Hi, our garden-centre customers keep asking for something bigger than a wheelbarrow for soil, leaves, logs and paving. Please design a four-wheeled garden dump cart: a tub you fill, pull along by a handle and tip out at the far end. Plan on 30,000 a year. It sits in the cheaper half of the market, so cost matters in every piece. It will live outdoors in rain, mud and fertiliser.

The tub should hold at least 110 litres to the brim and the cart should carry 400 kg. It has to pass a 700 mm garden gate, turn round on a 3.5 m wide drive and cross a damp lawn without cutting it up. Parked in the shed it may take 1.35 m of length and 1.1 m of height. Empty, it should stay under 30 kg. A 50 kg bag dropped in at the back mustn't make it rear up, and a 200 N sideways tug on the handle mustn't bend it.

For emptying, the floor should get to at least 65 degrees so wet soil slides out. The tub mustn't tip by itself on the way, and one gloved hand should release it. Most owners work alone, so one person should manage to tip 100 kg. Some have a small garden tractor with a flat hitch plate, 6 mm thick with an upright 13 mm hole. The cart must tow from that at walking pace, including over a 40 mm step.

The designer's answer:

**What the loads come to**

The 400 kg asked comes to 3,900 N. With the load over the middle of the tub and the axles 304 mm behind and 362 mm ahead of it, the rear axle takes 2,120 N and the front 1,780 N. That is 1,060 N and 890 N a wheel. I double these for bumps.

Three other cases matter. One is the sideways tug on the handle, one is towing over a step, and one is lifting the tub's front, which puts the whole tipping moment into a plastic corner.

**Where the tub turns, and where the rear axle goes**

A tub could hinge directly above the rear axle of a full-length frame. At 77 degrees its rear lip would then still hang about 180 mm above the ground. Instead, the rear axle belongs to the tub, the front axle belongs to a short frame, and the hinge joins them 150 mm ahead of the rear axle. Lifting the front rocks the tub about its rear wheels, which roll forward, until the lip rests on the ground at 79 degrees, 77 of them at the hinge. The ground then holds the tub while the last soil is scraped out.

The axle's place sets the lifting force. The hand lifts 807 mm ahead of it, so 100 kg needs 981 × 304/807 = 370 N, plus about 30 N for the tub. For a comfortable 250 N the axle would have to stand only about 150 mm behind the middle. A 50 kg bag at the floor's tail would then pull back with 490 N × 0.22 m = 108 N m, against about 40 N m from the cart's weight, and the cart would rear up. At 304 mm the bag gives 33 N m against about 76 N m. I keep the stable cart and its heavier lift at the loop. For one person, a fold-out steel lifting bar must draw the loop and bring the hand 1.5 m ahead of the axle. There 100 kg takes 400 N × 807/1,500, about 215 N, which leaves 35 N for the bar's own weight; where it stows has to be worked out.

**A tub that carries its own corner**

A 1 mm steel tub of about 1.4 m² weighs 11 kg; 3 mm of polypropylene weighs about 4 kg and cannot rust. Rotational moulding needs a cheaper tool, but at some 20 minutes a piece 30,000 tubs take 10,000 hours. So the tub is injection moulded, with one wall thickness, flared sides and a rim open downward. Two steps stiffen the walls and five ribs stiffen the floor.

Polypropylene creeps under a screw, so each screw through the tub clamps a steel sleeve. Six gussets inside the front wall tie the lifted corner to both steps.

**Steering under a low tub**

The tub's floor is 340 mm up and the tyres are 300 mm tall, so the front wheels can swing beneath it. A turntable axle would be simpler. At the same turn, though, its wheels would stand only 193 mm from the centre line, and a stone against one tyre would twist the handle with a 248 mm lever. Separate king pins, 160 mm out, keep the wheels at least 222 mm out and cut that lever to 88 mm.

The steering arms are 80 mm long and splayed by 15 degrees. With the drawbar at its 40 degree stop, the inner wheel stands at 45 degrees and the outer at 34. The tub's front corner then sweeps a circle of about 2.75 m.

Each stub axle is one bent 19 mm bar, king pin and journal together. On a bump it sees 1,780 N × 88 mm / 673 mm³ = 233 MPa, against a yield of 355. A 16 mm bar would see 390. The king pins turn in moulded acetal bushes, which need no greasing.

A plate under the drawbar's tail meets the axle beam at full lock. A 200 N tug with the handle level puts about 4 kN there, and it bypasses the tie bar.

**Wheels for a lawn**

A hard, narrow wheel would cut turf. At 2.1 bar a tyre under 1,060 N spreads it over about 50 cm². I buy turf tyres and tubes for a 6 inch rim. Each rim is two drawn dishes welded to a hub tube. Flanged 3/4 inch bearings go on 19 mm bright bar as it is drawn, so the journals need no grinding.

**One loop to release and lift**

A separate catch would take one hand and lifting another. A single 10 mm steel loop does both. Its two legs stand in slots in the frame's front apron, held by two springs with 14 N together. They come free after 7 to 8 mm at about 25 N, and the stroke ends at 12 mm and about 32 N. The hand then simply lifts. There is 33 mm behind the loop for gloved fingers. On the way down the bevelled tips ride down the apron, which leans by the same 20 degrees, and snap in.

Two people may well tip 200 kg, so a 256 mm long steel angle passes that moment, 53 N m, to all six gussets.

**Handle and hitch**

The shaft is 20 × 2 mm tube on one M8 bolt. Parked, it leans 18 degrees back against the tub's rim, so its weight keeps it there. For towing, a 10 mm pin comes out, the grip slides off, and a clevis welded to the shaft takes the hitch plate on the same pin.

Pulling the rear wheels up a 40 mm step takes 2,260 N × 102/110, about 2,100 N, with the cart's own weight. The bolt then bends with 1,050 N × 15 mm / 50 mm³ = 315 MPa, well within class 10.9.

**How the pieces are made**

- Rails, members, braces, arms and brackets are stamped from 2.5 to 4 mm sheet, bent at an inside radius of one thickness. The axle beam is 5 mm and the steering stop 6 mm.
- The arches are bent flat bar, drilled after bending.
- Drawbar, shaft, sleeves and spacers are sawn from stock tube.
- Frames are MIG welded in jigs and powder coated. Stub axles, rims, spacers, steel bushes and the loop are zinc plated.
- Grip and coupling are moulded, with ribs in place of solid lumps.
- Bearings, tyres, tubes, screws, nuts, sleeves for the tub's floor and front, pins and clip are bought.

**Order of assembly**

Weldments are finished first. The drawbar, stub axles and tie bar go on the front axle, which bolts to the frame. The tub gets its rear frame, axle, braces and latch angle. Two hinge bolts join the halves. The latch, built on the bench, is bolted on with the tub shut, so it lines up with its slots. Wheels and handle come last.

**Check against the brief**

- 110 litres: met, about 124.
- 400 kg: not yet shown. On a bump the stub axles see 233 MPa, and the rear axle 2,120 N × 74 mm / 673 mm³, also 233. That is under yield, but it falls beside welds, at the king pins' collars and the rear arch. The fatigue life there has to be worked out, as does the strength of the welded frames and front arch; all are then to be tested.
- 700 mm gate: met, 607 mm over the tyres.
- 3.5 m drive: met, about 2.75 m over the tub and 3 m over the handle held level.
- Damp lawn: to be tested.
- Parked size: met without the lifting bar, 1,210 mm long and 973 mm high; the folded bar must stay within 1,350 by 1,100 mm.
- Under 30 kg: not yet shown. The estimate is about 26 kg, and that overruns my own budget of 21.3 kg. The lifting bar, bearers and guards are not yet in it, and must together stay under 4 kg; the cart is to be weighed with them on.
- 50 kg bag at the back: met by sum once it lies on the floor; the drop itself is to be tested.
- 200 N sideways: not yet shown. The shaft holds, but takes a set from about 235 N; the plastic coupling, its bolt and the fork are to be calculated for the same tug, and tested.
- 65 degrees: met, 79 on level ground.
- No tipping on the way: the legs are held in their slots; to be tested on rough ground.
- One-handed release: met, at most about 32 N.
- One person tipping 100 kg: missed. It takes about 400 N; a 200 N lift tips about 45 kg. 200 kg takes about 770 N, too much at the loop even for two people, so they need the lifting bar as well.
- Towing: the hitch fits. Over the step the front stubs see about 200 MPa at a slow climb; the whole cart is to be tested.
- Rain, mud and fertiliser: open. The polypropylene needs a UV stabiliser and the zinc and powder coats a set thickness, neither of which is specified yet; coated samples are to be tested in wet fertiliser.
- Cost: not costed. Before release it must be worked out for 30,000 a year, with the lifting bar, bearers and guards, and set against carts in the cheaper half of the market.

Two weak spots remain. With 200 kg in the tub, the plastic round the latch is estimated at 28 MPa in small spots, close to its yield of about 30. If it tears, the load falls on those lifting, so steel bearers from the latch and the lifting bar back to the rear rails must take the whole lift, at some cost in weight. And the rear rails close past the front ones as the tub comes down, so hands must stay on the loop or the lifting bar. Care alone won't do there: each side needs a guard that keeps fingers out of the gap over the whole stroke and clears the rear tyres as they roll forward.

The model below still lacks the lifting bar, the bearers and the guards. All three hold up its release.

design.py (build123d, millimetres) builds the pieces and their assembly, and ends with product, the parts list, where each made piece names the folder of its shop programs. Part 1 of 2:

FILE: design.py
"""Garden dump cart, 125 litres. The handle is toward +x, the left side toward +y."""
from math import acos, asin, atan2, cos, degrees, hypot, radians, sin, tan

from build123d import *
from build123d.topology import SkipClean


# Layout
FRONT_X, REAR_X, AXLE_Z = 362, -304, 150
WHEEL_Y = 248
DECK_Z = 340  # underside of the tub
HINGE_X, HINGE_Z = -154, DECK_Z + 15.5
SIDES = (-1, 1)
LIGHT_T, HEAVY_T, LINK_T = 2.5, 3, 4  # sheet gauges, bent at an inside radius of one thickness
UNDER_Z = DECK_Z - LIGHT_T  # underside of the cross members
M8_HOLE, M10_HOLE, CORNER = 9, 11, 5
WASHER_T, WIDE_WASHER_T, M10_WASHER_T, M12_WASHER_T = 1.6, 2, 2, 2.5
BUSH_DRAFT = 0.6  # of the moulded bushes
PLAY = 1  # along pins and axles, where welded and sawn lengths add up

# Tub. A tier is its foot and its head: height, rear end, front end, half width, rear and front corner radius
WALL = 3
TIERS = [((0, -372, 434, 237, 60, 30), (68, -424, 456, 245, 85, 38)),
         ((68, -436, 468, 256, 95, 48), (142, -489, 486, 263, 115, 50)),
         ((142, -501, 498, 275, 125, 60), (260, -526, 512, 285, 138, 60))]
TUB_H, _, TUB_FRONT = TIERS[-1][1][:3]
BOW_R = 2000  # the rear wall in plan
BLEND_R, RIB_BLEND = 7, 1.5
RIM_W, RIM_H = 13, 17
LEDGE_H, PAN_Y, PAN_DRAFT = 31.5, 214, 0.6
RIB_COUNT, RIB_PITCH, RIB_W, RIB_H, RIB_FROM, RIB_TO = 5, 66, 32, 9, -280, 405  # floor ribs
GUSSET_COUNT, GUSSET_PITCH, GUSSET_FROM, GUSSET_LEAN, GUSSET_T, GUSSET_TAPER = 6, 48, 370, 35, 1.5, 1  # inside the front wall, between the latch's washers
NOSE_X = TIERS[0][0][2]
NOSE_LEAN = degrees(atan2(TIERS[0][1][2] - NOSE_X, TIERS[0][1][0]))
SIDE_SCREW_X = -314
ARCH_SCREW_Y = 2 * RIB_PITCH  # near the arches' legs; the front frame's bolt heads lie under the tub's outer ribs
BRACE_SCREW_X, BRACE_SCREW_Y = -115, 165
LATCH_SCREW_X, LATCH_SCREW_Y = 416, 1.5 * RIB_PITCH
NOSE_SCREW_Y, NOSE_SCREW_UP = 54, 21
BUSH_D, BUSH_WALL, BUSH_L, BUSH_HOLE = 12, 1.5, HEAVY_T + 2 * PLAY, 12.5  # each screw through the tub clamps a steel sleeve, not the plastic

# Rear frame and braces. A cross member is its half width, its half length, and its apron's depth at the ends and in the middle
FRAME_Y, FRAME_FROM, FRAME_FLANGE_W, FRAME_CORNER = PAN_Y + PLAY, -342, 23, 14
FRAME_FLANGE_TO, FRAME_WEB_H, FRAME_BELLY, NOSE_GAP = HINGE_X + 12, 25, 6, 0.5
CROSS, APRON_TAPER = (22, FRAME_Y, 8, 30), 50
BRACE_EYE_R, BRACE_TAB_W, BRACE_TAB_L, BRACE_NECK = 16.5, 32, 32, 12

# Front frame
RAIL_Y = FRAME_Y + HEAVY_T + PLAY
RAIL_TO, RAIL_W, RAIL_NOSE_R = 422, 22, 18
RAIL_FLANGE_FROM, RAIL_NECK, RAIL_EYE_R = 18, 7.5, 11.5
MEMBER_TO, MEMBER_Y, MEMBER_H = 386, 229, 34
RAMP = 20  # the apron leans forward, and is the latch's striker
MEMBER_FLANGE_Y = (220, 150)  # at its root and its edge
CHEEK_ROOT, CHEEK_EDGE, CHEEK_H, NOTCH_X, NOTCH_R = (313, 383), (338, 374), 22, 360, 6
MIDDLE_X, MIDDLE = 95, (25, 226, 17, 34)

# Arches and axles
ARCH_W, ARCH_T, ARCH_Y, ARCH_R = 30, 6, 180, 20
REAR_ARCH_FOOT = AXLE_Z - 20
AXLE_D, AXLE_HOLE, RUNNING_HOLE = 19, 19.25, 19.5  # bright bar h9 slides into a 3/4 inch bearing as it is drawn
THREAD_D, THREAD_L, AXLE_CHAMFER = 12, 19, 1  # M12
BEARING_BORE, BEARING_D, BEARING_W, BEARING_FLANGE_D, BEARING_FLANGE_T = 19.05, 34.93, 11, 38, 1.5  # flanged wheel bearing, 3/4 x 1 3/8 inch
BEARING_RING_D, BALL_D = 25, 4
HUB_D, HUB_WALL, HUB_SEAT, HUB_L = 40, 3, BEARING_D - 0.03, 47
HUB_HALF = HUB_L / 2 + BEARING_FLANGE_T
SHOULDER_Y = WHEEL_Y + HUB_HALF + PLAY
COLLAR_D, COLLAR_WALL, COLLAR_L = 25, 3.5, 20  # tube for the collars and the arm hubs, which are drilled to the bar's size
SPACER_WALL, SPACER_L = 2.5, WHEEL_Y - HUB_HALF - ARCH_Y - LINK_T  # a millimetre of play on the axle

# Steering. The king pins and the head tube turn in flanged acetal bushes
STEER = 40  # the drawbar's lock
DRAWBAR_W, DRAWBAR_H, DRAWBAR_WALL, DRAWBAR_R, DRAWBAR_Z = 40, 20, 2, 4, 270
DRAWBAR_TAIL, DRAWBAR_TO, DRAWBAR_FOOT = 60, 601, DRAWBAR_Z - DRAWBAR_H / 2
SLEEVE_D, SLEEVE_WALL, SLEEVE_BORE, SLEEVE_HOLE = 28, 2.5, 24, 28.25
LINER_BORE, LINER_D, LINER_L, THRUST_D, THRUST_T = AXLE_D + 0.3, SLEEVE_BORE + 0.1, 10, 27, 2  # the bushes
BEAM_BACK, BEAM_WAIST, BEAM_EYE, BEAM_T, BEAM_TOP = 26, 6, 20, 5, DRAWBAR_FOOT - THRUST_T
KINGPIN_Y = ARCH_Y - ARCH_T - SLEEVE_D / 2
STUB_R, SLEEVE_FOOT, SLEEVE_TOP = 29, 204, 293
ARM_HUB_Z = SLEEVE_TOP + THRUST_T + PLAY
STUB_PIN_D, STUB_PIN_L, STUB_PIN_Z, STUB_TOP = 6, 24, ARM_HUB_Z + 13.5, ARM_HUB_Z + COLLAR_L + 2
ARM_L, ARM_SPLAY, ARM_TOP = 80, 15, ARM_HUB_Z + 2 + LINK_T  # at full lock the inner wheel stands at 45 degrees, the outer at 34
ARM_ROOT, ARM_END = (7, 18.5), 12  # its width outboard and inboard of the king pin, and its end's radius
LEVER_L, LEVER_EYE, TIE_W, TIE_SLOT_X, TIE_SLOT_TRAVEL = 74, 22, 34, 2, 4
TIE_X, TIE_Y = FRONT_X - ARM_L * cos(radians(ARM_SPLAY)), KINGPIN_Y - ARM_L * sin(radians(ARM_SPLAY))
LOCK_Y, LOCK_T, LOCK_BACK = (60, 35), 6, 63  # the stop under the drawbar's tail meets this stretch of the beam's rear edge
KING_BUSH_WALL, KING_BUSH_Z = 4, BEAM_TOP - BEAM_T - PLAY  # it passes through the beam, and is clamped to the arch
KING_BUSH_L = UNDER_Z - ARCH_T - KING_BUSH_Z
HEAD_TUBE_L = UNDER_Z - ARCH_T - DRAWBAR_FOOT - THRUST_T - PLAY  # welded in the drawbar
STAY_W, STAY_END, STAY_FLAT, STAY_X, STAY_Y = 25, 14, 16, FRONT_X - 10, 100

# Latch. Over the whole travel the loop's round legs stay in acetal guides in both walls of the channel
LATCH_FROM, LATCH_TO, LATCH_Y, LATCH_H = 401, 453, 128, 28
ANGLE_FROM, ANGLE_H, ANGLE_Y = 400, 34, LATCH_Y  # it reaches past the tub's outer gussets
LOOP_D, LOOP_Y, LOOP_Z, LOOP_X, LOOP_R = 10, 71, DECK_Z - 20, 491, 15
LOOP_TIP, LATCH_TRAVEL = MEMBER_TO - 1.5, 12  # the tips stand 7 deep in the apron
CATCH_AT, CATCH_H, CATCH_SIDE = 20.5, 15, 5  # slots, measured down the apron, with room to each side
GUIDE_BORE, GUIDE_D, GUIDE_HOLE, GUIDE_FLANGE_D, GUIDE_FLANGE_T = LOOP_D + 0.6, 13, 13.2, 17, 1.5
GUIDE_NECK, BARB_H, BARB_L, GUIDE_SLIT = LIGHT_T + 0.3, 0.5, 1.7, 3
LOOP_PIN_D, LOOP_PIN_L = 3, 16
STOP_PIN_X, SPRING_PIN_X = LATCH_TO + LOOP_PIN_D / 2, LATCH_FROM + LIGHT_T + GUIDE_FLANGE_T + PLAY + LOOP_PIN_D / 2
SPRING_FROM, SPRING_TO = SPRING_PIN_X + LOOP_PIN_D / 2 + M10_WASHER_T, LATCH_TO - LIGHT_T - GUIDE_FLANGE_T
SPRING_D, SPRING_WIRE, SPRING_COILS, SPRING_FREE = 16.8, 1.3, 10, 47
STOP_D, STOP_L = 13.6, SPRING_TO - SPRING_FROM - LATCH_TRAVEL

# Handle; its pieces lie along z, measured from the pivot
PIVOT_X, PIVOT_HOLE = 641, 8.4
FORK_W, FORK_H, FORK_NOSE, FORK_CORNER = 51, 38, 16, 9
DISC_D, DISC_T, COUPLING_W, SOCKET_D, SOCKET_TOP = 58, 3.5, 44, 27, 25
SHAFT_D, SHAFT_WALL, SHAFT_TAIL, SHAFT_TOP = 20, 2, 16, 534
CLEVIS_W, CLEVIS_SPAN, CLEVIS_L, CLEVIS_PLAY = 25, 41, 62, 0.8
HITCH_Z, HITCH_D, HITCH_HOLE = 580, 10, 10.5
GRIP_Z, GRIP_T, GRIP_WALL, GRIP_DRAFT = 528, 29, 3, 1
BAR_Z, BAR_D, BAR_L, BAR_GROOVES = 196, 27, 120, 15
GRIP_OUTSIDE = [(29, -20), (30, 69), (85, 141), (74, 220)]  # (y, z) up one arm
GRIP_INSIDE = [(13, -20), (13, 72), (70, 145), (61, 220)]
BOSS_T, BOSS_W, BOSS_FACE, BOSS_H = 49, 35, 26, 74
CELL_W, CELL_PITCH, CELL_ROWS, CELL_FROM, COMB_T, COMB_H = 11, 21, 7, 25, 1.4, 6
CLIP_WIRE, CLIP_OUT = 2, 1.5
RIM_REACH = (PIVOT_X - TUB_FRONT - RIM_W + BLEND_R, DECK_Z + TUB_H - BLEND_R - DRAWBAR_Z)
LEAN = degrees(atan2(*RIM_REACH) - asin((BLEND_R + SHAFT_D / 2 + 0.12) / hypot(*RIM_REACH)))  # parked against the tub's rim

# Wheel, as (radius, distance from its middle plane); the bead seat and width are those of a 3.00 x 6 inch rim
SEAT_R, RIM_HALF, FLANGE_R, DISH_T, DISH_R = 75.8, 38, 83.5, 1.2, 3
DISH_HOLE, DISH_RISE = HUB_D + 0.2, 7  # the two centres are shallow cones, which stand apart on the hub and brace each other
DISH_LINE = [(DISH_HOLE / 2 - 2, DISH_RISE), (48, DISH_T / 2), (54, DISH_T / 2), (58, 13), (SEAT_R - DISH_T / 2, 23),
             (SEAT_R - DISH_T / 2, RIM_HALF + DISH_T / 2), (81, RIM_HALF + DISH_T / 2), (85, RIM_HALF + 4.5)]
VALVE_AT = tuple((a + b) / 2 for a, b in zip(*DISH_LINE[3:5]))
VALVE_TILT, VALVE_HOLE, VALVE_L = 30, 11.5, 30  # hole for a TR13 valve
TYRE_HALF, TREAD_H, TREAD_COUNT = 55, 4, 48
VALVE_TURNS = (148, 55, 250, 320)


def outline(corners):
    """A face from corners (x, y) or (x, y, radius)."""
    with BuildSketch() as face:
        Polygon(*[c[:2] for c in corners], align=None)
        for c in corners:
            if len(c) > 2:
                fillet(face.vertices().sort_by_distance((c[0], c[1], 0))[0], c[2])
    return face.sketch if face.face().normal_at().Z > 0 else -face.face()


def mirrored(half):
    """Corners on the +y side, followed by their mirror image."""
    return [*half, *[(x, -y, *r) for x, y, *r in reversed(half) if y]]


def strip(line, t, radius=None):
    """The section of a strip of thickness t that is bent along a centre line."""
    with BuildSketch() as section:
        with BuildLine():
            FilletPolyline(*line, radius=(radius or t) + t / 2)
        trace(line_width=t)
    return section.sketch


def seat(point, axis):
    return Location(Plane(point, z_dir=axis))


def make_tube(d, wall, length):
    with BuildPart() as tube:
        with BuildSketch():
            Circle(d / 2)
            Circle(d / 2 - wall, mode=Mode.SUBTRACT)
        extrude(amount=length)
    return tube.part


def make_round(section):
    """From a half section (radius, z)."""
    with BuildPart() as piece:
        with BuildSketch(Plane.XZ):
            add(outline(section))
        revolve()
    return piece.part


def make_bush(outside, bore):
    """A moulding, from its outside (radius, z). The bore is at its size at the lower end, and opens upward with draft."""
    foot, top = outside[0][1], outside[-1][1]
    return make_round([(bore / 2, foot), *outside, (bore / 2 + (top - foot) * tan(radians(BUSH_DRAFT)), top)])


# Tub

def tub_plan(z, rear, front, half, rear_r, front_r):
    with BuildSketch(Plane.XY.offset(z)) as plan:
        with BuildLine():
            corner = rear + BOW_R - (BOW_R ** 2 - half ** 2) ** 0.5
            Polyline((corner, -half), (front, -half), (front, half), (corner, half))
            ThreePointArc((corner, half), (rear, 0), (corner, -half))
        make_face()
        fillet(plan.vertices().group_by(Axis.X)[-1], front_r)
        fillet(plan.vertices().group_by(Axis.X)[0], rear_r)
    return plan.sketch


def tub_tier(foot, head, inset):
    """One tier, with its walls and floor moved in by inset."""
    slopes = [abs(b - a) / (head[0] - foot[0]) for a, b in zip(foot[1:4], head[1:4])]
    rear, front, side = (inset * (hypot(1, s) - s) for s in slopes)
    with BuildPart() as tier:
        loft([tub_plan(z + inset, x0 + rear, x1 - front, y - side, r0 - inset, r1 - inset) for z, x0, x1, y, r0, r1 in (foot, head)], ruled=True)
    return tier.part


def level(shape, z):
    """The flat face at height z."""
    return [f for f in shape.faces().filter_by(Axis.Z) if abs(f.center().Z - z) < 0.01]


def tub_body(inset):
    """The stepped body; with an inset, the room in it."""
    outer_r, inner_r = BLEND_R - inset, BLEND_R - WALL + inset
    with BuildPart() as body:
        for foot, head in TIERS:
            add(tub_tier(foot, head, inset))
        for foot, _ in TIERS[1:]:
            step = level(body, foot[0] + inset)[0]
            fillet(step.outer_wire().edges(), outer_r)
            fillet(level(body, foot[0] + inset)[0].inner_wires()[0].edges(), inner_r)
        # ledges for the rails
        wall_y, ledge = PAN_Y - inset, LEDGE_H + inset
        with BuildSketch(Plane.YZ):
            add(outline([(wall_y - LEDGE_H * tan(radians(PAN_DRAFT)), 0), (2 * PAN_Y, 0), (2 * PAN_Y, ledge), (wall_y, ledge, inner_r)]))
            mirror(about=Plane.YZ)
        extrude(amount=TUB_FRONT, both=True, mode=Mode.SUBTRACT)
        fillet(level(body, inset)[0].edges(), outer_r)
    return body.part


def tub_rim(inset):
    z, rear, front, half, rear_r, front_r = TIERS[-1][1]
    out = RIM_W - inset
    with BuildPart() as rim:
        loft([tub_plan(h, rear - w, front + w, half + w, rear_r + w, front_r + w) for h, w in ((z - RIM_H, out + 0.5), (z - inset, out))], ruled=True)
        fillet(level(rim, z - inset)[0].edges(), BLEND_R - inset)
    return rim.part


def tub_rib(inset):
    with BuildPart() as rib:
        with BuildSketch(Plane(((RIB_FROM + RIB_TO) / 2, 0, 0))):
            SlotOverall(RIB_TO - RIB_FROM + 2 * inset, RIB_W + 2 * inset)
        extrude(amount=RIB_H + inset, taper=15)
        fillet(level(rib, RIB_H + inset)[0].edges(), RIB_BLEND + inset)
    return rib.part


def tub_gussets():
    """They tie the corner that carries the latch to both steps, so that lifting by the loop can't fold the front wall."""
    edge = Plane((GUSSET_FROM, 0, 0), x_dir=(0, 1, 0), z_dir=Vector(1, 0, 0).rotate(Axis.Y, GUSSET_LEAN))
    with BuildPart() as gussets:
        with BuildSketch(edge), GridLocations(GUSSET_PITCH, 0, GUSSET_COUNT, 1):
            Rectangle(GUSSET_T, 2 * TUB_H)
        extrude(amount=NOSE_X - GUSSET_FROM, taper=-GUSSET_TAPER)
        add(tub_body(WALL / 2), mode=Mode.INTERSECT)
        with GridLocations(0, RIB_PITCH, 1, RIB_COUNT):
            add(tub_rib(WALL / 2), mode=Mode.SUBTRACT)
    return gussets.part


FLOOR_HOLES = [(x, s * y) for x, y in ((REAR_X, ARCH_SCREW_Y), (BRACE_SCREW_X, BRACE_SCREW_Y), (LATCH_SCREW_X, LATCH_SCREW_Y)) for s in SIDES]
NOSE_NORMAL = Vector(cos(radians(NOSE_LEAN)), 0, -sin(radians(NOSE_LEAN)))
NOSE_HOLES = [Vector(NOSE_X - NOSE_SCREW_UP * NOSE_NORMAL.Z, s * NOSE_SCREW_Y, NOSE_SCREW_UP * NOSE_NORMAL.X) for s in SIDES]
SIDE_HOLES = [Vector(x, s * PAN_Y, HINGE_Z - DECK_Z) for x in (SIDE_SCREW_X, HINGE_X) for s in SIDES]


def make_tub(drilled=True):
    with BuildPart() as tub:
        add(tub_rim(0))
        add(tub_rim(WALL), mode=Mode.SUBTRACT)
        add(tub_body(0))
        add(tub_body(WALL), mode=Mode.SUBTRACT)
        fillet(level(tub, TUB_H - WALL)[0].inner_wires()[0].edges(), BLEND_R - WALL)
        fillet(level(tub, TUB_H)[0].inner_wires()[0].edges(), BLEND_R)
        for inset, mode in ((WALL, Mode.ADD), (0, Mode.SUBTRACT)):
            rib = tub_rib(inset)
            with GridLocations(0, RIB_PITCH, 1, RIB_COUNT):
                add(rib, mode=mode)
            fillet([e for wire in level(tub, inset)[0].inner_wires() for e in wire.edges()], RIB_BLEND + WALL - inset)
        add(tub_gussets())
        with Locations(*FLOOR_HOLES):
            Cylinder(BUSH_HOLE / 2, 3 * WALL, mode=Mode.SUBTRACT)
        if drilled:
            with Locations(*[seat(p, (0, 1, 0)) for p in SIDE_HOLES], *[seat(p, NOSE_NORMAL) for p in NOSE_HOLES]):
                Cylinder(BUSH_HOLE / 2, 3 * WALL, mode=Mode.SUBTRACT)
    return tub.part


# Rails and cross members. A rail's origin is the hinge, on its inner face; its flange is (from, to, width, corner radius)

RAIL_FOOT, RAIL_TOP = DECK_Z - HINGE_Z, DECK_Z + LEDGE_H - HINGE_Z
FRONT_FLANGE = (RAIL_FLANGE_FROM, RAIL_TO - HINGE_X, RAIL_W, CORNER)
FRONT_WEB = [(RAIL_FLANGE_FROM, RAIL_NECK), (RAIL_EYE_R, RAIL_NECK), (RAIL_EYE_R / 2, RAIL_EYE_R, 5), (-RAIL_EYE_R, RAIL_EYE_R, RAIL_EYE_R),
             (-RAIL_EYE_R, RAIL_FOOT, RAIL_EYE_R), (FRONT_FLANGE[1], RAIL_FOOT, RAIL_NOSE_R), (FRONT_FLANGE[1], RAIL_NECK)]
FRONT_RAIL = (FRONT_WEB, FRONT_FLANGE, [(0, BUSH_HOLE)])
# The rear rail runs on inside the front one. Under load its nose lands on the middle member, so that the hinge can't sag
REAR_WEB = [(x - HINGE_X, z + RAIL_FOOT, *r) for x, z, *r in (
    (FRAME_FROM, FRAME_WEB_H), (FRAME_FROM, -LIGHT_T, 3), (HINGE_X - 40, -LIGHT_T), (HINGE_X, -FRAME_BELLY), (BRACE_SCREW_X + 30, -FRAME_BELLY),
    (MIDDLE_X - 35, NOSE_GAP), (MIDDLE_X + 15, NOSE_GAP, 3), (MIDDLE_X + 15, FRAME_WEB_H, CORNER), (FRAME_FLANGE_TO, FRAME_WEB_H))]
REAR_RAIL = (REAR_WEB, (FRAME_FROM - HINGE_X, FRAME_FLANGE_TO - HINGE_X, FRAME_FLANGE_W, FRAME_CORNER), [(0, M8_HOLE), (SIDE_SCREW_X - HINGE_X, M8_HOLE)])


def rail_line(width):
    return [(HEAVY_T / 2, RAIL_NECK), (HEAVY_T / 2, RAIL_TOP - HEAVY_T / 2), (width, RAIL_TOP - HEAVY_T / 2)]


def make_rail(web, flange, holes, side):
    start, end, width, corner = flange
    with BuildPart() as rail:
        with BuildSketch(Plane.YZ.offset(start)):
            add(strip(rail_line(width), HEAVY_T))
        extrude(amount=end - start)
        fillet(rail.edges().filter_by(Axis.Z).group_by(Axis.Y)[-1], corner)
        with BuildSketch(Plane.XZ):
            add(outline(web))
            for x, d in holes:
                with Locations((x, 0)):
                    Circle(d / 2, mode=Mode.SUBTRACT)
        extrude(amount=-HEAVY_T)
    return rail.part if side > 0 else rail.part.mirror(Plane.XZ)


def member_line(half_w, depth):
    return [(-half_w, -LIGHT_T / 2), (half_w - LIGHT_T / 2, -LIGHT_T / 2), (half_w - LIGHT_T / 2, -depth)]


def member_apron(half_l, end_depth, depth):
    """Its lower edge as (y, z), from +y to -y."""
    return [(s * y, z, r) for s in (1, -1) for y, z, r in ((half_l, -end_depth, 2), (half_l - APRON_TAPER, -depth, 10))[::s]]


def make_member(sizes, screw_ys):
    """An angle whose apron, on the +x side, tapers toward its ends. The origin is the middle of its top."""
    half_w, half_l, end_depth, depth = sizes
    with BuildPart() as member:
        with BuildSketch(Plane.XZ):
            add(strip(member_line(half_w, depth), LIGHT_T))
        extrude(amount=half_l, both=True)
        fillet(member.edges().filter_by(Axis.Z).group_by(Axis.X)[0], CORNER)
        with BuildSketch(Plane.YZ):
            add(outline([(half_l, 0), *member_apron(half_l, end_depth, depth), (-half_l, 0)]))
        extrude(amount=half_w, both=True, mode=Mode.INTERSECT)
        with Locations(*[(0, s * y) for y in screw_ys for s in SIDES]):
            Hole(M8_HOLE / 2, LIGHT_T)
    return member.part


CROSS_MEMBER = (CROSS, (ARCH_SCREW_Y, BRACE_SCREW_Y))  # one pressing serves the rear arch and the braces
MIDDLE_MEMBER = (MIDDLE, (ARCH_SCREW_Y,))


# Arches, braces and rear axle

def arch_line(height):
    y = ARCH_Y - ARCH_T / 2
    return [(-y, -height), (-y, -ARCH_T / 2), (y, -ARCH_T / 2), (y, -height)]


def make_arch(height):
    """Flat bar; the origin is the middle of its top."""
    with BuildPart() as arch:
        with BuildSketch(Plane.YZ):
            add(strip(arch_line(height), ARCH_T, ARCH_R - ARCH_T / 2))
        extrude(amount=ARCH_W / 2, both=True)
        with GridLocations(0, 2 * ARCH_SCREW_Y, 1, 2):
            Hole(M8_HOLE / 2, ARCH_T)
    return arch.part

def make_front_arch():
    with BuildPart() as arch:
        add(make_arch(UNDER_Z - BEAM_TOP))
        Hole(M10_HOLE / 2, ARCH_T)
    return arch.part


def make_rear_arch():
    with BuildPart() as arch:
        add(make_arch(UNDER_Z - REAR_ARCH_FOOT))
        with Locations(seat((0, 0, AXLE_Z - UNDER_Z), (0, 1, 0))):
            Cylinder(AXLE_HOLE / 2, 2 * ARCH_Y, mode=Mode.SUBTRACT)
    return arch.part


BRACE_RUN, BRACE_RISE = BRACE_SCREW_X - REAR_X, UNDER_Z - AXLE_Z

BRACE_LINE = [(LINK_T / 2, BRACE_RISE - BRACE_NECK), (LINK_T / 2, BRACE_RISE - LINK_T / 2), (LINK_T - BRACE_TAB_L, BRACE_RISE - LINK_T / 2)]


def brace_blade():
    """From the neck under the tab, round the eye, and back."""
    neck = BRACE_RISE - BRACE_NECK
    slope = degrees(atan2(neck, BRACE_RUN))
    eye = [Vector(-BRACE_EYE_R, s * BRACE_EYE_R).rotate(Axis.Z, slope) for s in (1, -1)]
    return [(BRACE_RUN - BRACE_TAB_W / 2, neck), *[(p.X, p.Y, BRACE_EYE_R - 1) for p in eye], (BRACE_RUN + BRACE_TAB_W / 2, neck)]


def make_rear_brace(side):
    with BuildPart() as brace:
        with BuildSketch(Plane.XZ):
            add(outline(brace_blade()))
            Circle(RUNNING_HOLE / 2, mode=Mode.SUBTRACT)
        extrude(amount=-LINK_T)
        with BuildSketch(Plane.YZ.offset(BRACE_RUN)):
            add(strip(BRACE_LINE, LINK_T))
        extrude(amount=BRACE_TAB_W / 2, both=True)
        fillet(brace.edges().filter_by(Axis.Z).group_by(Axis.Y)[0], CORNER)
        with Locations((BRACE_RUN, BRACE_SCREW_Y - ARCH_Y, BRACE_RISE)):
            Hole(M8_HOLE / 2, LINK_T)
    return brace.part if side > 0 else brace.part.mirror(Plane.XZ)


def make_rear_axle():
    with BuildPart() as axle:
        Cylinder(AXLE_D / 2, 2 * SHOULDER_Y, rotation=(0, 90, 0))
        Cylinder(THREAD_D / 2, 2 * (SHOULDER_Y + THREAD_L), rotation=(0, 90, 0))
        ends = axle.faces().sort_by(Axis.X)
        chamfer(ends[0].edges() + ends[-1].edges(), AXLE_CHAMFER)
    return axle.part


# Front member

KNEE = 2 * LIGHT_T  # outside radius of a bend
CHEEK = [(CHEEK_ROOT[0], -KNEE - 2), (CHEEK_EDGE[0], -CHEEK_H, 2), (NOTCH_X - NOTCH_R, -CHEEK_H), (NOTCH_X - NOTCH_R, NOTCH_R + 1 - CHEEK_H, NOTCH_R - 0.5),
         (NOTCH_X + NOTCH_R, NOTCH_R + 1 - CHEEK_H, NOTCH_R - 0.5), (NOTCH_X + NOTCH_R, -CHEEK_H), (CHEEK_EDGE[1], -CHEEK_H, 2), (CHEEK_ROOT[1], -KNEE - 2)]
RAMP_PLANE = Plane((MEMBER_TO, 0, -LIGHT_T / 2), x_dir=(0, 1, 0), z_dir=(cos(radians(RAMP)), 0, sin(radians(RAMP))))  # the middle of the apron
APRON = [(MEMBER_FLANGE_Y[0], -KNEE), (MEMBER_FLANGE_Y[1], -MEMBER_H, 10), (-MEMBER_FLANGE_Y[1], -MEMBER_H, 10), (-MEMBER_FLANGE_Y[0], -KNEE)]
MEMBER_HOLES = [(-ARCH_SCREW_Y, M8_HOLE), (0, M10_HOLE), (ARCH_SCREW_Y, M8_HOLE)]


def apron_line(depth):
    end = RAMP_PLANE.from_local_coords((0, -depth))
    return [(CHEEK_ROOT[0], -LIGHT_T / 2), (MEMBER_TO, -LIGHT_T / 2), (end.X, end.Z)]


def make_front_member():
    """A plate with an apron for the latch, and a cheek at each end. Its top is z = 0."""
    mid, drop = -LIGHT_T / 2, -KNEE - 2
    with BuildPart() as member:
        with BuildSketch(Plane.XZ):
            add(strip(apron_line(KNEE), LIGHT_T))
        extrude(amount=MEMBER_FLANGE_Y[0], both=True)
        with BuildSketch(Plane.YZ.offset(CHEEK_ROOT[0])):
            add(strip([(-MEMBER_Y - mid, drop), (-MEMBER_Y - mid, mid), (MEMBER_Y + mid, mid), (MEMBER_Y + mid, drop)], LIGHT_T))
        extrude(amount=CHEEK_ROOT[1] - CHEEK_ROOT[0])
        with BuildSketch(Plane.XZ.offset(MEMBER_Y), Plane.XZ.offset(LIGHT_T - MEMBER_Y)):
            add(outline(CHEEK))
        extrude(amount=-LIGHT_T)
        with BuildSketch(RAMP_PLANE):
            add(outline(APRON))
            with Locations(*[(s * LOOP_Y, -CATCH_AT) for s in SIDES]):
                SlotCenterToCenter(2 * CATCH_SIDE, CATCH_H, mode=Mode.SUBTRACT)
        extrude(amount=LIGHT_T / 2, both=True)
        for y, d in MEMBER_HOLES:
            with Locations((FRONT_X, y)):
                Hole(d / 2, LIGHT_T)
    return member.part


def make_angle(line, t, half):
    """A section in x and z that runs along y, with the corners of its two free edges rounded."""
    with BuildPart() as bar:
        with BuildSketch(Plane.XZ):
            add(strip(line, t))
        extrude(amount=half, both=True)
        fillet([bar.edges().sort_by_distance((x, s * half, z))[0] for x, z in (line[0], line[-1]) for s in SIDES], CORNER)
    return bar.part


# Steering

BEAM_OUTLINE = mirrored([(-BEAM_BACK, 140, 20), (-BEAM_EYE, ARCH_Y, 7), (BEAM_EYE, ARCH_Y, 7), (BEAM_EYE, 150, 12), (BEAM_WAIST, 132, 12), (BEAM_WAIST, 80, 20), (BEAM_EYE, 40, 20)])
BEAM_HOLES = [(0, 0, AXLE_HOLE), *[(x, s * y, d) for x, y, d in ((STAY_X - FRONT_X, STAY_Y, M8_HOLE), (0, KINGPIN_Y, SLEEVE_HOLE)) for s in SIDES]]
TIE_OUTLINE = mirrored([(s * TIE_W / 2, TIE_Y + TIE_W / 2, TIE_W / 2 - 1) for s in SIDES])
TIE_HOLES = [(0, s * TIE_Y, BUSH_HOLE) for s in SIDES]
COPE = COLLAR_D / 2  # the arm is welded round the rear and the inboard side of its hub, clear of the arch's leg
ARM_OUTLINE = [(-ARM_L - ARM_END, -ARM_END, ARM_END - 1), (-COPE, -ARM_ROOT[0], 2), (-COPE, COPE, COPE), (3, COPE, 2), (3, ARM_ROOT[1], 2), (-ARM_L - ARM_END, ARM_END, ARM_END - 1)]
ARM_HOLES = [(-ARM_L, 0, M8_HOLE)]
LEVER_OUTLINE = mirrored([(-LEVER_L - ARM_END, ARM_END, ARM_END - 1), (LEVER_EYE, LEVER_EYE + 1, LEVER_EYE - 2)])
LEVER_HOLES = [(0, 0, SLEEVE_HOLE), (-LEVER_L, 0, M8_HOLE)]
LOCK_EDGE = [Vector(-BEAM_BACK, y).rotate(Axis.Z, STEER) for y in LOCK_Y]
LOCK_OUTLINE = mirrored([(-LOCK_BACK, LOCK_EDGE[0].Y, 3), *[(p.X, p.Y, 3) for p in LOCK_EDGE]])


def make_plate(corners, holes, t):
    with BuildPart() as plate:
        with BuildSketch():
            add(outline(corners))
            for x, y, d in holes:
                with Locations((x, y)):
                    Circle(d / 2, mode=Mode.SUBTRACT)
        extrude(amount=t)
    return plate.part


def make_beam():
    return make_plate(BEAM_OUTLINE, BEAM_HOLES, BEAM_T)


def make_tie_bar():
    """The lever's pin works in the slot."""
    with BuildPart() as bar:
        add(make_plate(TIE_OUTLINE, TIE_HOLES, LINK_T))
        with BuildSketch(), Locations((TIE_SLOT_X, 0)):
            SlotCenterToCenter(TIE_SLOT_TRAVEL, BUSH_HOLE)
        extrude(amount=LINK_T, mode=Mode.SUBTRACT)
    return bar.part


def make_steering_arm():
    return make_plate(ARM_OUTLINE, ARM_HOLES, LINK_T)


def make_steering_lever():
    return make_plate(LEVER_OUTLINE, LEVER_HOLES, LINK_T)


def make_steering_stop():
    return make_plate(LOCK_OUTLINE, [], LOCK_T)


def make_steering_bush():
    """Pressed in, with a lead-in. Its flange is the thrust face, and is trapped by the piece that runs on it."""
    r = LINER_D / 2
    return make_bush([(THRUST_D / 2, -THRUST_T), (THRUST_D / 2, 0), (r, 0), (r, LINER_L - 1), (r - 0.4, LINER_L)], LINER_BORE)


def make_collar():
    return make_ring(AXLE_HOLE, COLLAR_D, COLLAR_L)


def make_arm_hub():
    with BuildPart() as hub:
        add(make_collar())
        with Locations((0, 0, STUB_PIN_Z - ARM_HUB_Z)):
            Cylinder(STUB_PIN_D / 2, 2 * COLLAR_D, rotation=(0, 90, 0), mode=Mode.SUBTRACT)
    return hub.part


def make_stub_axle():
    """King pin along z, journal along x; the origin is where they cross."""
    shoulder = SHOULDER_Y - KINGPIN_Y
    with BuildPart() as stub:
        with BuildLine():
            FilletPolyline((0, 0, STUB_TOP - AXLE_Z), (0, 0, 0), (shoulder, 0, 0), radius=STUB_R)
        with BuildSketch(Plane.XY.offset(STUB_TOP - AXLE_Z)):
            Circle(AXLE_D / 2)
        sweep()
        with BuildSketch(Plane.YZ.offset(shoulder)):
            Circle(THREAD_D / 2)
        extrude(amount=THREAD_L)
        chamfer([stub.edges().sort_by(axis)[-1] for axis in (Axis.X, Axis.Z)], AXLE_CHAMFER)
        with Locations(seat((0, 0, STUB_PIN_Z - AXLE_Z), (0, 1, 0))):
            Cylinder(STUB_PIN_D / 2, 2 * AXLE_D, mode=Mode.SUBTRACT)
    return stub.part


STAY_RUN, STAY_RISE = -hypot(STAY_X - MIDDLE_X, ARCH_SCREW_Y - STAY_Y), UNDER_Z - HEAVY_T - BEAM_TOP
STAY_SPLAY = degrees(atan2(ARCH_SCREW_Y - STAY_Y, STAY_X - MIDDLE_X))
STAY_LINE = [(x, z + HEAVY_T / 2) for x, z in ((STAY_RUN - STAY_END, STAY_RISE), (STAY_RUN + STAY_FLAT, STAY_RISE), (-STAY_FLAT, 0), (STAY_END, 0))]


def make_front_stay():
    """From the top of the axle beam up to the middle member"""
    with BuildPart() as stay:
        add(make_angle(STAY_LINE, HEAVY_T, STAY_W / 2))
        with Locations((0, 0), (STAY_RUN, 0)):
            Hole(M8_HOLE / 2)
    return stay.part


def make_drawbar():
    """The origin is on the king bolt."""
    with BuildPart() as bar:
        with BuildSketch(Plane.YZ.offset(-DRAWBAR_TAIL)):
            RectangleRounded(DRAWBAR_W, DRAWBAR_H, DRAWBAR_R)
            offset(amount=-DRAWBAR_WALL, mode=Mode.SUBTRACT)
        extrude(amount=DRAWBAR_TAIL + DRAWBAR_TO - FRONT_X)
        Hole(SLEEVE_HOLE / 2)
    return bar.part


def u_line(span, leg):
    """Centre line of a U of the heavy gauge: its back is at 0, its legs run along the first axis."""
    half = (span - HEAVY_T) / 2
    return [(leg, -half), (HEAVY_T / 2, -half), (HEAVY_T / 2, half), (leg, half)]


FORK_PIN = PIVOT_X - DRAWBAR_TO
FORK_END = mirrored([(FORK_PIN + FORK_CORNER, FORK_H / 2, 3), (FORK_PIN + FORK_NOSE, 0, 25)])
CLEVIS_PIN = HITCH_Z - SHAFT_TOP
CLEVIS_END = mirrored([(CLEVIS_L, CLEVIS_W / 2, 10)])


def make_u(span, end, pin, hole):
    """Its legs run along x, and the pin along y."""
    with BuildPart() as u:
        with BuildSketch():
            add(strip(u_line(span, 2 * pin), HEAVY_T))
        extrude(amount=end[0][1], both=True)
        with BuildSketch(Plane.XZ):
            add(outline([(0, end[0][1]), *end, (0, -end[0][1])]))
            with Locations((pin, 0)):
                Circle(hole / 2, mode=Mode.SUBTRACT)
        extrude(amount=span, both=True, mode=Mode.INTERSECT)
    return u.part


def make_fork():
    return make_u(FORK_W, FORK_END, FORK_PIN, PIVOT_HOLE)


def make_clevis():
    return make_u(CLEVIS_SPAN, CLEVIS_END, CLEVIS_PIN, HITCH_HOLE)


# Latch

CHANNEL_LINE = [(LATCH_FROM + LIGHT_T / 2, -LATCH_H), (LATCH_FROM + LIGHT_T / 2, -LIGHT_T / 2), (LATCH_TO - LIGHT_T / 2, -LIGHT_T / 2), (LATCH_TO - LIGHT_T / 2, -LATCH_H)]
ANGLE_KNEE = NOSE_X + LIGHT_T / 2 * tan(radians(45 - NOSE_LEAN / 2))
ANGLE_LINE = [(ANGLE_FROM, -LIGHT_T / 2), (ANGLE_KNEE, -LIGHT_T / 2), (ANGLE_KNEE - ANGLE_H * NOSE_NORMAL.Z, ANGLE_H * NOSE_NORMAL.X - LIGHT_T / 2)]


def make_latch_channel():
    with BuildPart() as channel:
        add(make_angle(CHANNEL_LINE, LIGHT_T, LATCH_Y))
        with Locations(*FLOOR_HOLES[4:]):
            Hole(M8_HOLE / 2, LIGHT_T)
        with Locations(*[seat((LATCH_TO, s * LOOP_Y, LOOP_Z - UNDER_Z), (1, 0, 0)) for s in SIDES]):
            Hole(GUIDE_HOLE / 2, LATCH_TO - LATCH_FROM)
    return channel.part


def make_latch_angle():
    """It wraps the tub's lower front edge; its origin is the tub's."""
    with BuildPart() as angle:
        add(make_angle(ANGLE_LINE, LIGHT_T, ANGLE_Y))
        with Locations(*FLOOR_HOLES[4:], *[seat(p, NOSE_NORMAL) for p in NOSE_HOLES]):
            Cylinder(M8_HOLE / 2, 3 * LIGHT_T, mode=Mode.SUBTRACT)
    return angle.part


LOOP_PINS = [*[Pos(STOP_PIN_X - LOOP_TIP, s * LOOP_Y) for s in SIDES],  # the inner pins lie level, so that a punch reaches them along the channel
             *[seat((SPRING_PIN_X - LOOP_TIP, s * LOOP_Y, 0), (0, s, 0)) for s in SIDES]]


def make_release_loop():
    """The origin is between the tips, which are bevelled to the apron's lean."""
    reach, r = LOOP_X - LOOP_TIP, LOOP_D / 2
    with BuildPart() as loop:
        with BuildLine():
            FilletPolyline((0, -LOOP_Y), (reach, -LOOP_Y), (reach, LOOP_Y), (0, LOOP_Y), radius=LOOP_R)
        with BuildSketch(Plane((0, -LOOP_Y, 0), z_dir=(1, 0, 0))):
            Circle(r)
        sweep()
        split(bisect_by=Plane((0, 0, r), z_dir=RAMP_PLANE.z_dir))
        with Locations(*LOOP_PINS):
            Cylinder(LOOP_PIN_D / 2, 2 * LOOP_D, mode=Mode.SUBTRACT)
    return loop.part


GUIDE_FLANGE = [(GUIDE_D / 2, 0), (GUIDE_FLANGE_D / 2, 0), (GUIDE_FLANGE_D / 2, GUIDE_FLANGE_T)]


def make_stop_sleeve():
    """Front guide, spring seat and end stop in one; the spring holds it in the channel's wall."""
    tip = STOP_D / 2 - STOP_L * tan(radians(BUSH_DRAFT))
    return make_bush([(GUIDE_D / 2, -LIGHT_T), *GUIDE_FLANGE, (STOP_D / 2, GUIDE_FLANGE_T), (tip, GUIDE_FLANGE_T + STOP_L)], GUIDE_BORE)


def make_guide_bush():
    """Rear guide. It is slit, and snaps into the channel's wall; the leg then keeps it spread."""
    r = GUIDE_D / 2
    with BuildPart() as bush:
        barb = [(r - 0.3, -GUIDE_NECK - BARB_L), (r + BARB_H, -GUIDE_NECK - 0.4), (r + BARB_H, -GUIDE_NECK), (r, -GUIDE_NECK)]
        add(make_bush([*barb, *GUIDE_FLANGE], GUIDE_BORE))
        with BuildSketch(Plane.YZ):
            Rectangle(GUIDE_SLIT - 0.3, GUIDE_FLANGE_D)
        extrude(amount=GUIDE_FLANGE_D, taper=-1.5, mode=Mode.SUBTRACT)
    return bush.part


# Handle

def coupling_socket():
    """The blind bore for the shaft."""
    with BuildPart() as socket:
        with BuildSketch(Plane.XY.offset(-SHAFT_TAIL)):
            Circle(SHAFT_D / 2 + 0.2)
        extrude(amount=SHAFT_TAIL + DISC_D, taper=-0.5)
    return socket.part


def coupling_bore():
    """The hole for the bolt, with draft toward both ends."""
    with BuildPart() as bore:
        with BuildSketch(Plane.XZ):
            Circle(PIVOT_HOLE / 2 - 0.1)
        extrude(amount=COUPLING_W + DISC_D, both=True, taper=-0.6)
    return bore.part


def make_coupling():
    """Two discs and a socket between them, with draft both ways from z = 0."""
    with BuildPart() as coupling:
        with BuildSketch():
            with GridLocations(0, COUPLING_W - DISC_T, 1, 2):
                Rectangle(2 * DISC_D, DISC_T)
        extrude(amount=DISC_D / 2 + 1, both=True, taper=0.6)
        Cylinder(DISC_D / 2, 2 * COUPLING_W, rotation=(90, 0, 0), mode=Mode.INTERSECT)
        for height in (SOCKET_TOP, -SHAFT_TAIL - GRIP_WALL):
            with BuildSketch():
                Circle(SOCKET_D / 2)
            extrude(amount=height, taper=0.6)
        with BuildSketch():
            Rectangle(2.5, COUPLING_W - DISC_T)
        extrude(amount=SHAFT_TAIL, both=True, taper=0.6)
        Cylinder(PIVOT_HOLE / 2 + GRIP_WALL, COUPLING_W - DISC_T, rotation=(90, 0, 0))
        add([coupling_socket(), coupling_bore()], mode=Mode.SUBTRACT)
    return coupling.part


def make_shaft():
    with BuildPart() as shaft:
        with Locations((0, 0, -SHAFT_TAIL)):
            add(make_tube(SHAFT_D, SHAFT_WALL, SHAFT_TAIL + SHAFT_TOP))
        Cylinder(PIVOT_HOLE / 2, 2 * SHAFT_D, rotation=(90, 0, 0), mode=Mode.SUBTRACT)
    return shaft.part


def arm_line(points, out=0):
    """One edge of a grip's arm, moved outward, with its two knees rounded."""
    return [(y + out, z, 30) if 0 < z < BAR_Z else (y + out, z) for y, z in points]


def arm_band(inside, outside):
    """What lies between two edges of an arm, with draft both ways from x = 0."""
    with BuildPart() as band:
        with BuildSketch(Plane.YZ):
            add(outline([*inside, *reversed(outside)]))
        extrude(amount=GRIP_T / 2 + 1, both=True, taper=GRIP_DRAFT)
    return band.part


def grip_pocket():
    """What the side core forms on the +y side: the arm's channel, its honeycomb and the bar's bore."""
    edge, axis = GRIP_OUTSIDE[2][0], [(0, z) for _, z in GRIP_INSIDE[::3]]
    face = Plane.XZ.offset(-edge - GRIP_T)
    with BuildPart() as comb:
        add(arm_band(axis, arm_line(GRIP_INSIDE, GRIP_WALL + COMB_H)))
        with Locations((0, 0, CELL_FROM + (CELL_ROWS - 1) / 2 * CELL_PITCH)):
            Box(2 * GRIP_T, 4 * edge, (CELL_ROWS + 1) * CELL_PITCH - 8, mode=Mode.INTERSECT)
        w, h, point = (CELL_W - COMB_T) / 2, CELL_PITCH / 2 - 2.4, 3.2
        for row in range(-1, CELL_ROWS + 1):
            z = CELL_FROM + row * CELL_PITCH
            with BuildSketch(Plane.XZ.offset(-min(edge, max(0.75 * z - 5, 28)))):
                with Locations((0, z)), GridLocations(CELL_W, 0, 3 - row % 2, 1):
                    Polygon((w, -h), (w, h), (0, h + point), (-w, h), (-w, -h), (0, -h - point), align=None)
            extrude(amount=40, taper=0.6, mode=Mode.SUBTRACT)
    with BuildPart() as pocket:
        with BuildSketch(face):
            with Locations((0, BAR_Z / 2)):
                SlotCenterToCenter(BAR_Z, GRIP_T - 2 * GRIP_WALL + 1, rotation=90)
        extrude(amount=edge + GRIP_T - 1, taper=0.6)
        add(arm_band(axis, arm_line(GRIP_INSIDE, GRIP_WALL + 0.5)), mode=Mode.SUBTRACT)
        add(comb.part, mode=Mode.SUBTRACT)
        with BuildSketch(Plane.XZ.offset(-edge)):
            with Locations((0, BAR_Z)):
                Circle(BAR_D / 2 - GRIP_WALL + 0.5)
        extrude(amount=edge - GRIP_WALL / 2, taper=GRIP_DRAFT)
    return pocket.part


def grip_socket():
    """The room for the clevis."""
    with BuildPart() as socket:
        with BuildSketch(Plane.XY.offset(BOSS_H - GRIP_WALL - 0.5)):
            RectangleRounded(CLEVIS_SPAN + CLEVIS_PLAY, CLEVIS_W + CLEVIS_PLAY, 0.4)
        extrude(amount=-BOSS_H - GRIP_T, taper=-0.5)
    return socket.part

def make_grip():
    """The origin is the middle of the socket's mouth."""
    x, y = BOSS_T / 2, BOSS_W / 2
    with BuildPart() as boss:
        with BuildSketch():
            add(outline(mirrored([(-x, BOSS_FACE / 2, 1), (4 - x, y - 0.5, 3), (0, y), (x - 4, y - 0.5, 3), (x, BOSS_FACE / 2, 1)])))
        extrude(amount=BOSS_H)
        with BuildSketch(Plane.XZ):
            add(outline([(-x, 0), (x, 0), (x, BOSS_H - 1), (0, BOSS_H), (-x, BOSS_H - 1)]))
        extrude(amount=BOSS_W, both=True, mode=Mode.INTERSECT)
    with BuildPart() as grip:
        add(arm_band(arm_line(GRIP_INSIDE), arm_line(GRIP_OUTSIDE)))
        with BuildSketch(Plane.XZ):
            with Locations((0, BAR_Z / 2)):
                Rectangle(GRIP_T, BAR_Z)
            with Locations((0, BAR_Z)):
                Circle(GRIP_T / 2)
        extrude(amount=-BAR_L, mode=Mode.INTERSECT)
        mirror(about=Plane.XZ)
        add(boss.part)
        # the chequered bar
        with BuildSketch(Plane.YZ):
            with Locations((0, BAR_Z + BAR_D / 4)):
                Rectangle(2 * GRIP_INSIDE[2][0], BAR_D / 2)
            with Locations((0, BAR_Z + BAR_D / 2 + 0.6)), GridLocations(BAR_L / BAR_GROOVES, 0, BAR_GROOVES, 1):
                RegularPolygon(1.1, 4, mode=Mode.SUBTRACT)
        revolve(axis=Axis((0, 0, BAR_Z), (0, 1, 0)))
        with BuildSketch(Plane.XZ):
            with Locations((0, BAR_Z)):
                for start in (-60, 120):
                    with PolarLocations(BAR_D / 2, 7, start, 120, endpoint=True):
                        Polygon((-0.35, 0), (0.3, -1.3), (0.3, 1.3), align=None)
        extrude(amount=BAR_L / 2, both=True, mode=Mode.SUBTRACT)
        pocket = grip_pocket()
        add([pocket, pocket.mirror(Plane.XZ), grip_socket()], mode=Mode.SUBTRACT)
        with Locations((0, 0, HITCH_Z - GRIP_Z)):
            Cylinder(HITCH_HOLE / 2, 2 * BOSS_T, rotation=(0, 90, 0), mode=Mode.SUBTRACT)
    return grip.part


# Wheel; its pieces lie about z, with the outer side toward +z

VALVE = seat((VALVE_AT[0], 0, VALVE_AT[1]), (-sin(radians(VALVE_TILT)), 0, cos(radians(VALVE_TILT))))


def make_dish(valve):
    with BuildPart() as dish:
        with BuildSketch(Plane.XZ):
            add(strip(DISH_LINE, DISH_T, DISH_R))
        revolve()
        Cylinder(FLANGE_R, 4 * RIM_HALF, mode=Mode.INTERSECT)
        Hole(DISH_HOLE / 2)
        if valve:
            with Locations(VALVE):
                Cylinder(VALVE_HOLE / 2, 6, mode=Mode.SUBTRACT)
    return dish.part


def make_hub():
    """Bored right through; the bearings' flanges rest on its ends."""
    with BuildPart() as hub:
        Cylinder(HUB_D / 2, HUB_L)
        Hole(HUB_SEAT / 2)
    return hub.part


TYRE_LINING = [(SEAT_R, 29), (86, 36), (110, TYRE_HALF - 3), (135.5, 39), (AXLE_Z - TREAD_H - 3, 0)]


def make_tyre():
    """A bought turf tyre."""
    bead, heel, wall, shoulder, crown = TYRE_LINING
    root, step = AXLE_Z - TREAD_H, 360 / TREAD_COUNT
    with BuildPart() as tread:
        with BuildSketch(Plane.XZ):
            with BuildLine():
                ThreePointArc((143, -40), (AXLE_Z, 0), (143, 40))
                for s in SIDES:
                    ThreePointArc((143, s * 40), (137, s * 48.5), (126, s * 53.5))
                    Polyline((126, s * 53.5), (126, s * 49), (137, s * 39), (root - 2, s * 10), (root - 2, 0))
            make_face()
        revolve(revolution_arc=step)
    with BuildPart() as blocks:
        for middle, half, way, turns in ((0, 5.5, 0, (0.5,)), (14.5, 7, 1, (0, 1)), (30.5, 7, -1, (0.5,)), (49.5, 10, 1, (0, 1))):
            for s in SIDES if middle else (1,):
                with BuildSketch(*[Plane.YZ.rotated((0, 0, k * step)).offset(AXLE_Z + 1) for k in turns]):
                    with Locations((0, s * middle)):
                        tip = 2 * way * s
                        Polygon(*[(x + (tip if not z else -tip), z * half) for x, z in ((7, -1), (7, 0), (7, 1), (-7, 1), (-7, 0), (-7, -1))], align=None)
                extrude(amount=-30)
        add(tread.part, mode=Mode.INTERSECT)
    with BuildPart() as tyre:
        with BuildSketch(Plane.XZ):
            with BuildLine():
                ThreePointArc((139, 40), (root, 0), (139, -40))
                ThreePointArc(shoulder, crown, (shoulder[0], -shoulder[1]))
                for s in SIDES:
                    at = lambda r, z: (r, s * z)
                    ThreePointArc(at(139, 40), at(126, 52), at(108, TYRE_HALF))
                    Polyline(at(108, TYRE_HALF), at(107.5, TYRE_HALF + 0.5), at(107, TYRE_HALF))
                    ThreePointArc(at(107, TYRE_HALF), at(97, 52), at(88, 44))
                    Polyline(at(88, 44), at(85, 43), at(84, RIM_HALF), at(SEAT_R + DISH_R, RIM_HALF), at(SEAT_R, RIM_HALF - DISH_R), at(*bead), at(*heel))
                    ThreePointArc(at(*heel), at(*wall), at(*shoulder))
            make_face()
        revolve(revolution_arc=step)
        add(blocks.part)
    with SkipClean():
        return tyre.part.fuse(*[Rot(Z=k * step) * tyre.part for k in range(1, TREAD_COUNT)], glue=True)


def make_inner_tube():
    bead, heel, wall, shoulder, crown = TYRE_LINING
    with BuildPart() as tube:
        with BuildSketch(Plane.XZ) as section:
            with BuildLine():
                ThreePointArc(shoulder, crown, (shoulder[0], -shoulder[1]))
                for s in SIDES:
                    at = lambda r, z: (r, s * z)
                    ThreePointArc(at(*heel), at(*wall), at(*shoulder))
                    Polyline(at(*heel), at(SEAT_R + 0.1, bead[1] - 0.1), at(SEAT_R + 0.1, 22.5), at(58.6, 12.4), at(56, 0))
            make_face()
            add(scale(section.sketch_local, 0.975, about=(100, 0, 0), mode=Mode.PRIVATE), mode=Mode.SUBTRACT)
        revolve()
        with Locations(VALVE):
            for d, start, end in ((VALVE_HOLE - 0.5, -1.6, 4), (8, 4, 18), (10, 18, VALVE_L)):
                with Locations((0, 0, (start + end) / 2)):
                    Cylinder(d / 2, end - start)
    return tube.part


# Standard parts

def make_ring(bore, outside, height):
    return make_tube(outside, (outside - bore) / 2, height)


def make_bearing(outer):
    """Its outer or its inner ring; the flange lies under z = 0."""
    foot, top, r = -BEARING_FLANGE_T, BEARING_W - BEARING_FLANGE_T, BEARING_RING_D / 2
    low, high = ((foot + top + s * BALL_D) / 2 for s in SIDES)
    race = [(r, top), (r, high), (r + BALL_D / 2, high), (r + BALL_D / 2, low), (r, low), (r, foot)]
    if outer:
        return make_round([*race, (BEARING_FLANGE_D / 2, foot, 0.7), (BEARING_FLANGE_D / 2, 0), (BEARING_D / 2, 0), (BEARING_D / 2, top, 1)])
    return make_round([*race, (BEARING_BORE / 2, foot), (BEARING_BORE / 2, top)])


def make_bolt(d, length, flats):
    with BuildPart() as bolt:
        with BuildSketch():
            RegularPolygon(flats / 2, 6, major_radius=False)
        extrude(amount=0.66 * d)
        Cylinder(d / 2, length, align=(Align.CENTER, Align.CENTER, Align.MAX))
    return bolt.part


def make_button_screw(length):
    """ISO 7380 M8, for a 5 mm key."""
    with BuildPart() as screw:
        with BuildSketch(Plane.XZ):
            with BuildLine():
                Polyline((3.2, 4.4), (0, 4.4), (0, -length), (4, -length), (4, 0), (7, 0), (7, 0.7))
                RadiusArc((7, 0.7), (3.2, 4.4), -8)
            make_face()
        revolve()
        with BuildSketch(Plane.XY.offset(4.4)):
            RegularPolygon(2.5, 6, major_radius=False)
        extrude(amount=-2.6, mode=Mode.SUBTRACT)
    return screw.part


def make_lock_nut(d, flats, height, total):
    with BuildPart() as nut:
        with BuildSketch():
            RegularPolygon(flats / 2, 6, major_radius=False)
        extrude(amount=height)
        with BuildSketch(Plane.XY.offset(height)):
            Circle(0.47 * flats)
        extrude(amount=total - height, taper=20)
        Hole(d / 2)
    return nut.part


def make_pin(d, length):
    with BuildPart() as pin:
        Cylinder(d / 2, length)
    return pin.part


def make_end_plug():
    """It closes the drawbar's tail."""
    with BuildPart() as plug:
        for wall, length in ((0, -3), (DRAWBAR_WALL, 9)):
            with BuildSketch(Plane.YZ):
                RectangleRounded(DRAWBAR_W - 2 * wall, DRAWBAR_H - 2 * wall, DRAWBAR_R - wall)
            extrude(amount=length)
    return plug.part


def make_hitch_pin():
    """The origin is under its head."""
    with BuildPart() as pin:
        Cylinder(9, 4, align=(Align.CENTER, Align.CENTER, Align.MAX))
        Cylinder(HITCH_D / 2, 55, align=(Align.CENTER, Align.CENTER, Align.MIN))
        chamfer(pin.edges().sort_by(Axis.Z)[-1], 1.5)
        with Locations((0, 0, BOSS_T + CLIP_OUT)):
            Cylinder(1.6, 2 * HITCH_D, rotation=(0, 90, 0), mode=Mode.SUBTRACT)
    return pin.part


def make_clip():
    """An R-clip; its straight leg runs along x through the origin."""
    with BuildPart() as clip:
        with BuildLine():
            FilletPolyline((-58, 0), (19, 0), (19, 9), (12, 9), (7, 2.7), (0, 6.7), (-7, 2.7), (-20, 7), (-33, 2.7), (-54, 8), radius=3)
        with BuildSketch(Plane.YZ.offset(-58)):
            Circle(CLIP_WIRE / 2)
        sweep()
    return clip.part


if __name__ == "__main__":
    UP, DOWN, FORWARD, BACK = (0, 0, 1), (0, 0, -1), (1, 0, 0), (-1, 0, 0)
    FLIP = Rot(180, 0, 0)
    deck = Pos(0, 0, DECK_Z)
    handle = Pos(PIVOT_X, 0, DRAWBAR_Z) * Rot(0, -LEAN, 0)
    corners = [(x, s) for s in SIDES for x in (REAR_X, FRONT_X)]
    wheels = [Pos(x, s * WHEEL_Y, AXLE_Z) * Rot(-90 * s, 0, 0) * Rot(0, 0, turn) for (x, s), turn in zip(corners, VALVE_TURNS)]
    bearings = [w * f * Pos(0, 0, HUB_L / 2) * FLIP for w in wheels for f in (Pos(), FLIP)]
    axle_ends = [w * Pos(0, 0, SHOULDER_Y - WHEEL_Y) for w in wheels]
    floor = DECK_Z + WALL + WIDE_WASHER_T
    pan = FRAME_Y - BUSH_L
    tie_pins = {"right arm": (TIE_X, -TIE_Y), "left arm": (TIE_X, TIE_Y), "lever": (FRONT_X - LEVER_L, 0)}
    king_nut = Pos(FRONT_X, 0, KING_BUSH_Z) * FLIP
    pivots = [(s * KINGPIN_Y, SLEEVE_FOOT, SLEEVE_TOP) for s in SIDES] + [(0, DRAWBAR_FOOT, DRAWBAR_FOOT + HEAD_TUBE_L)]
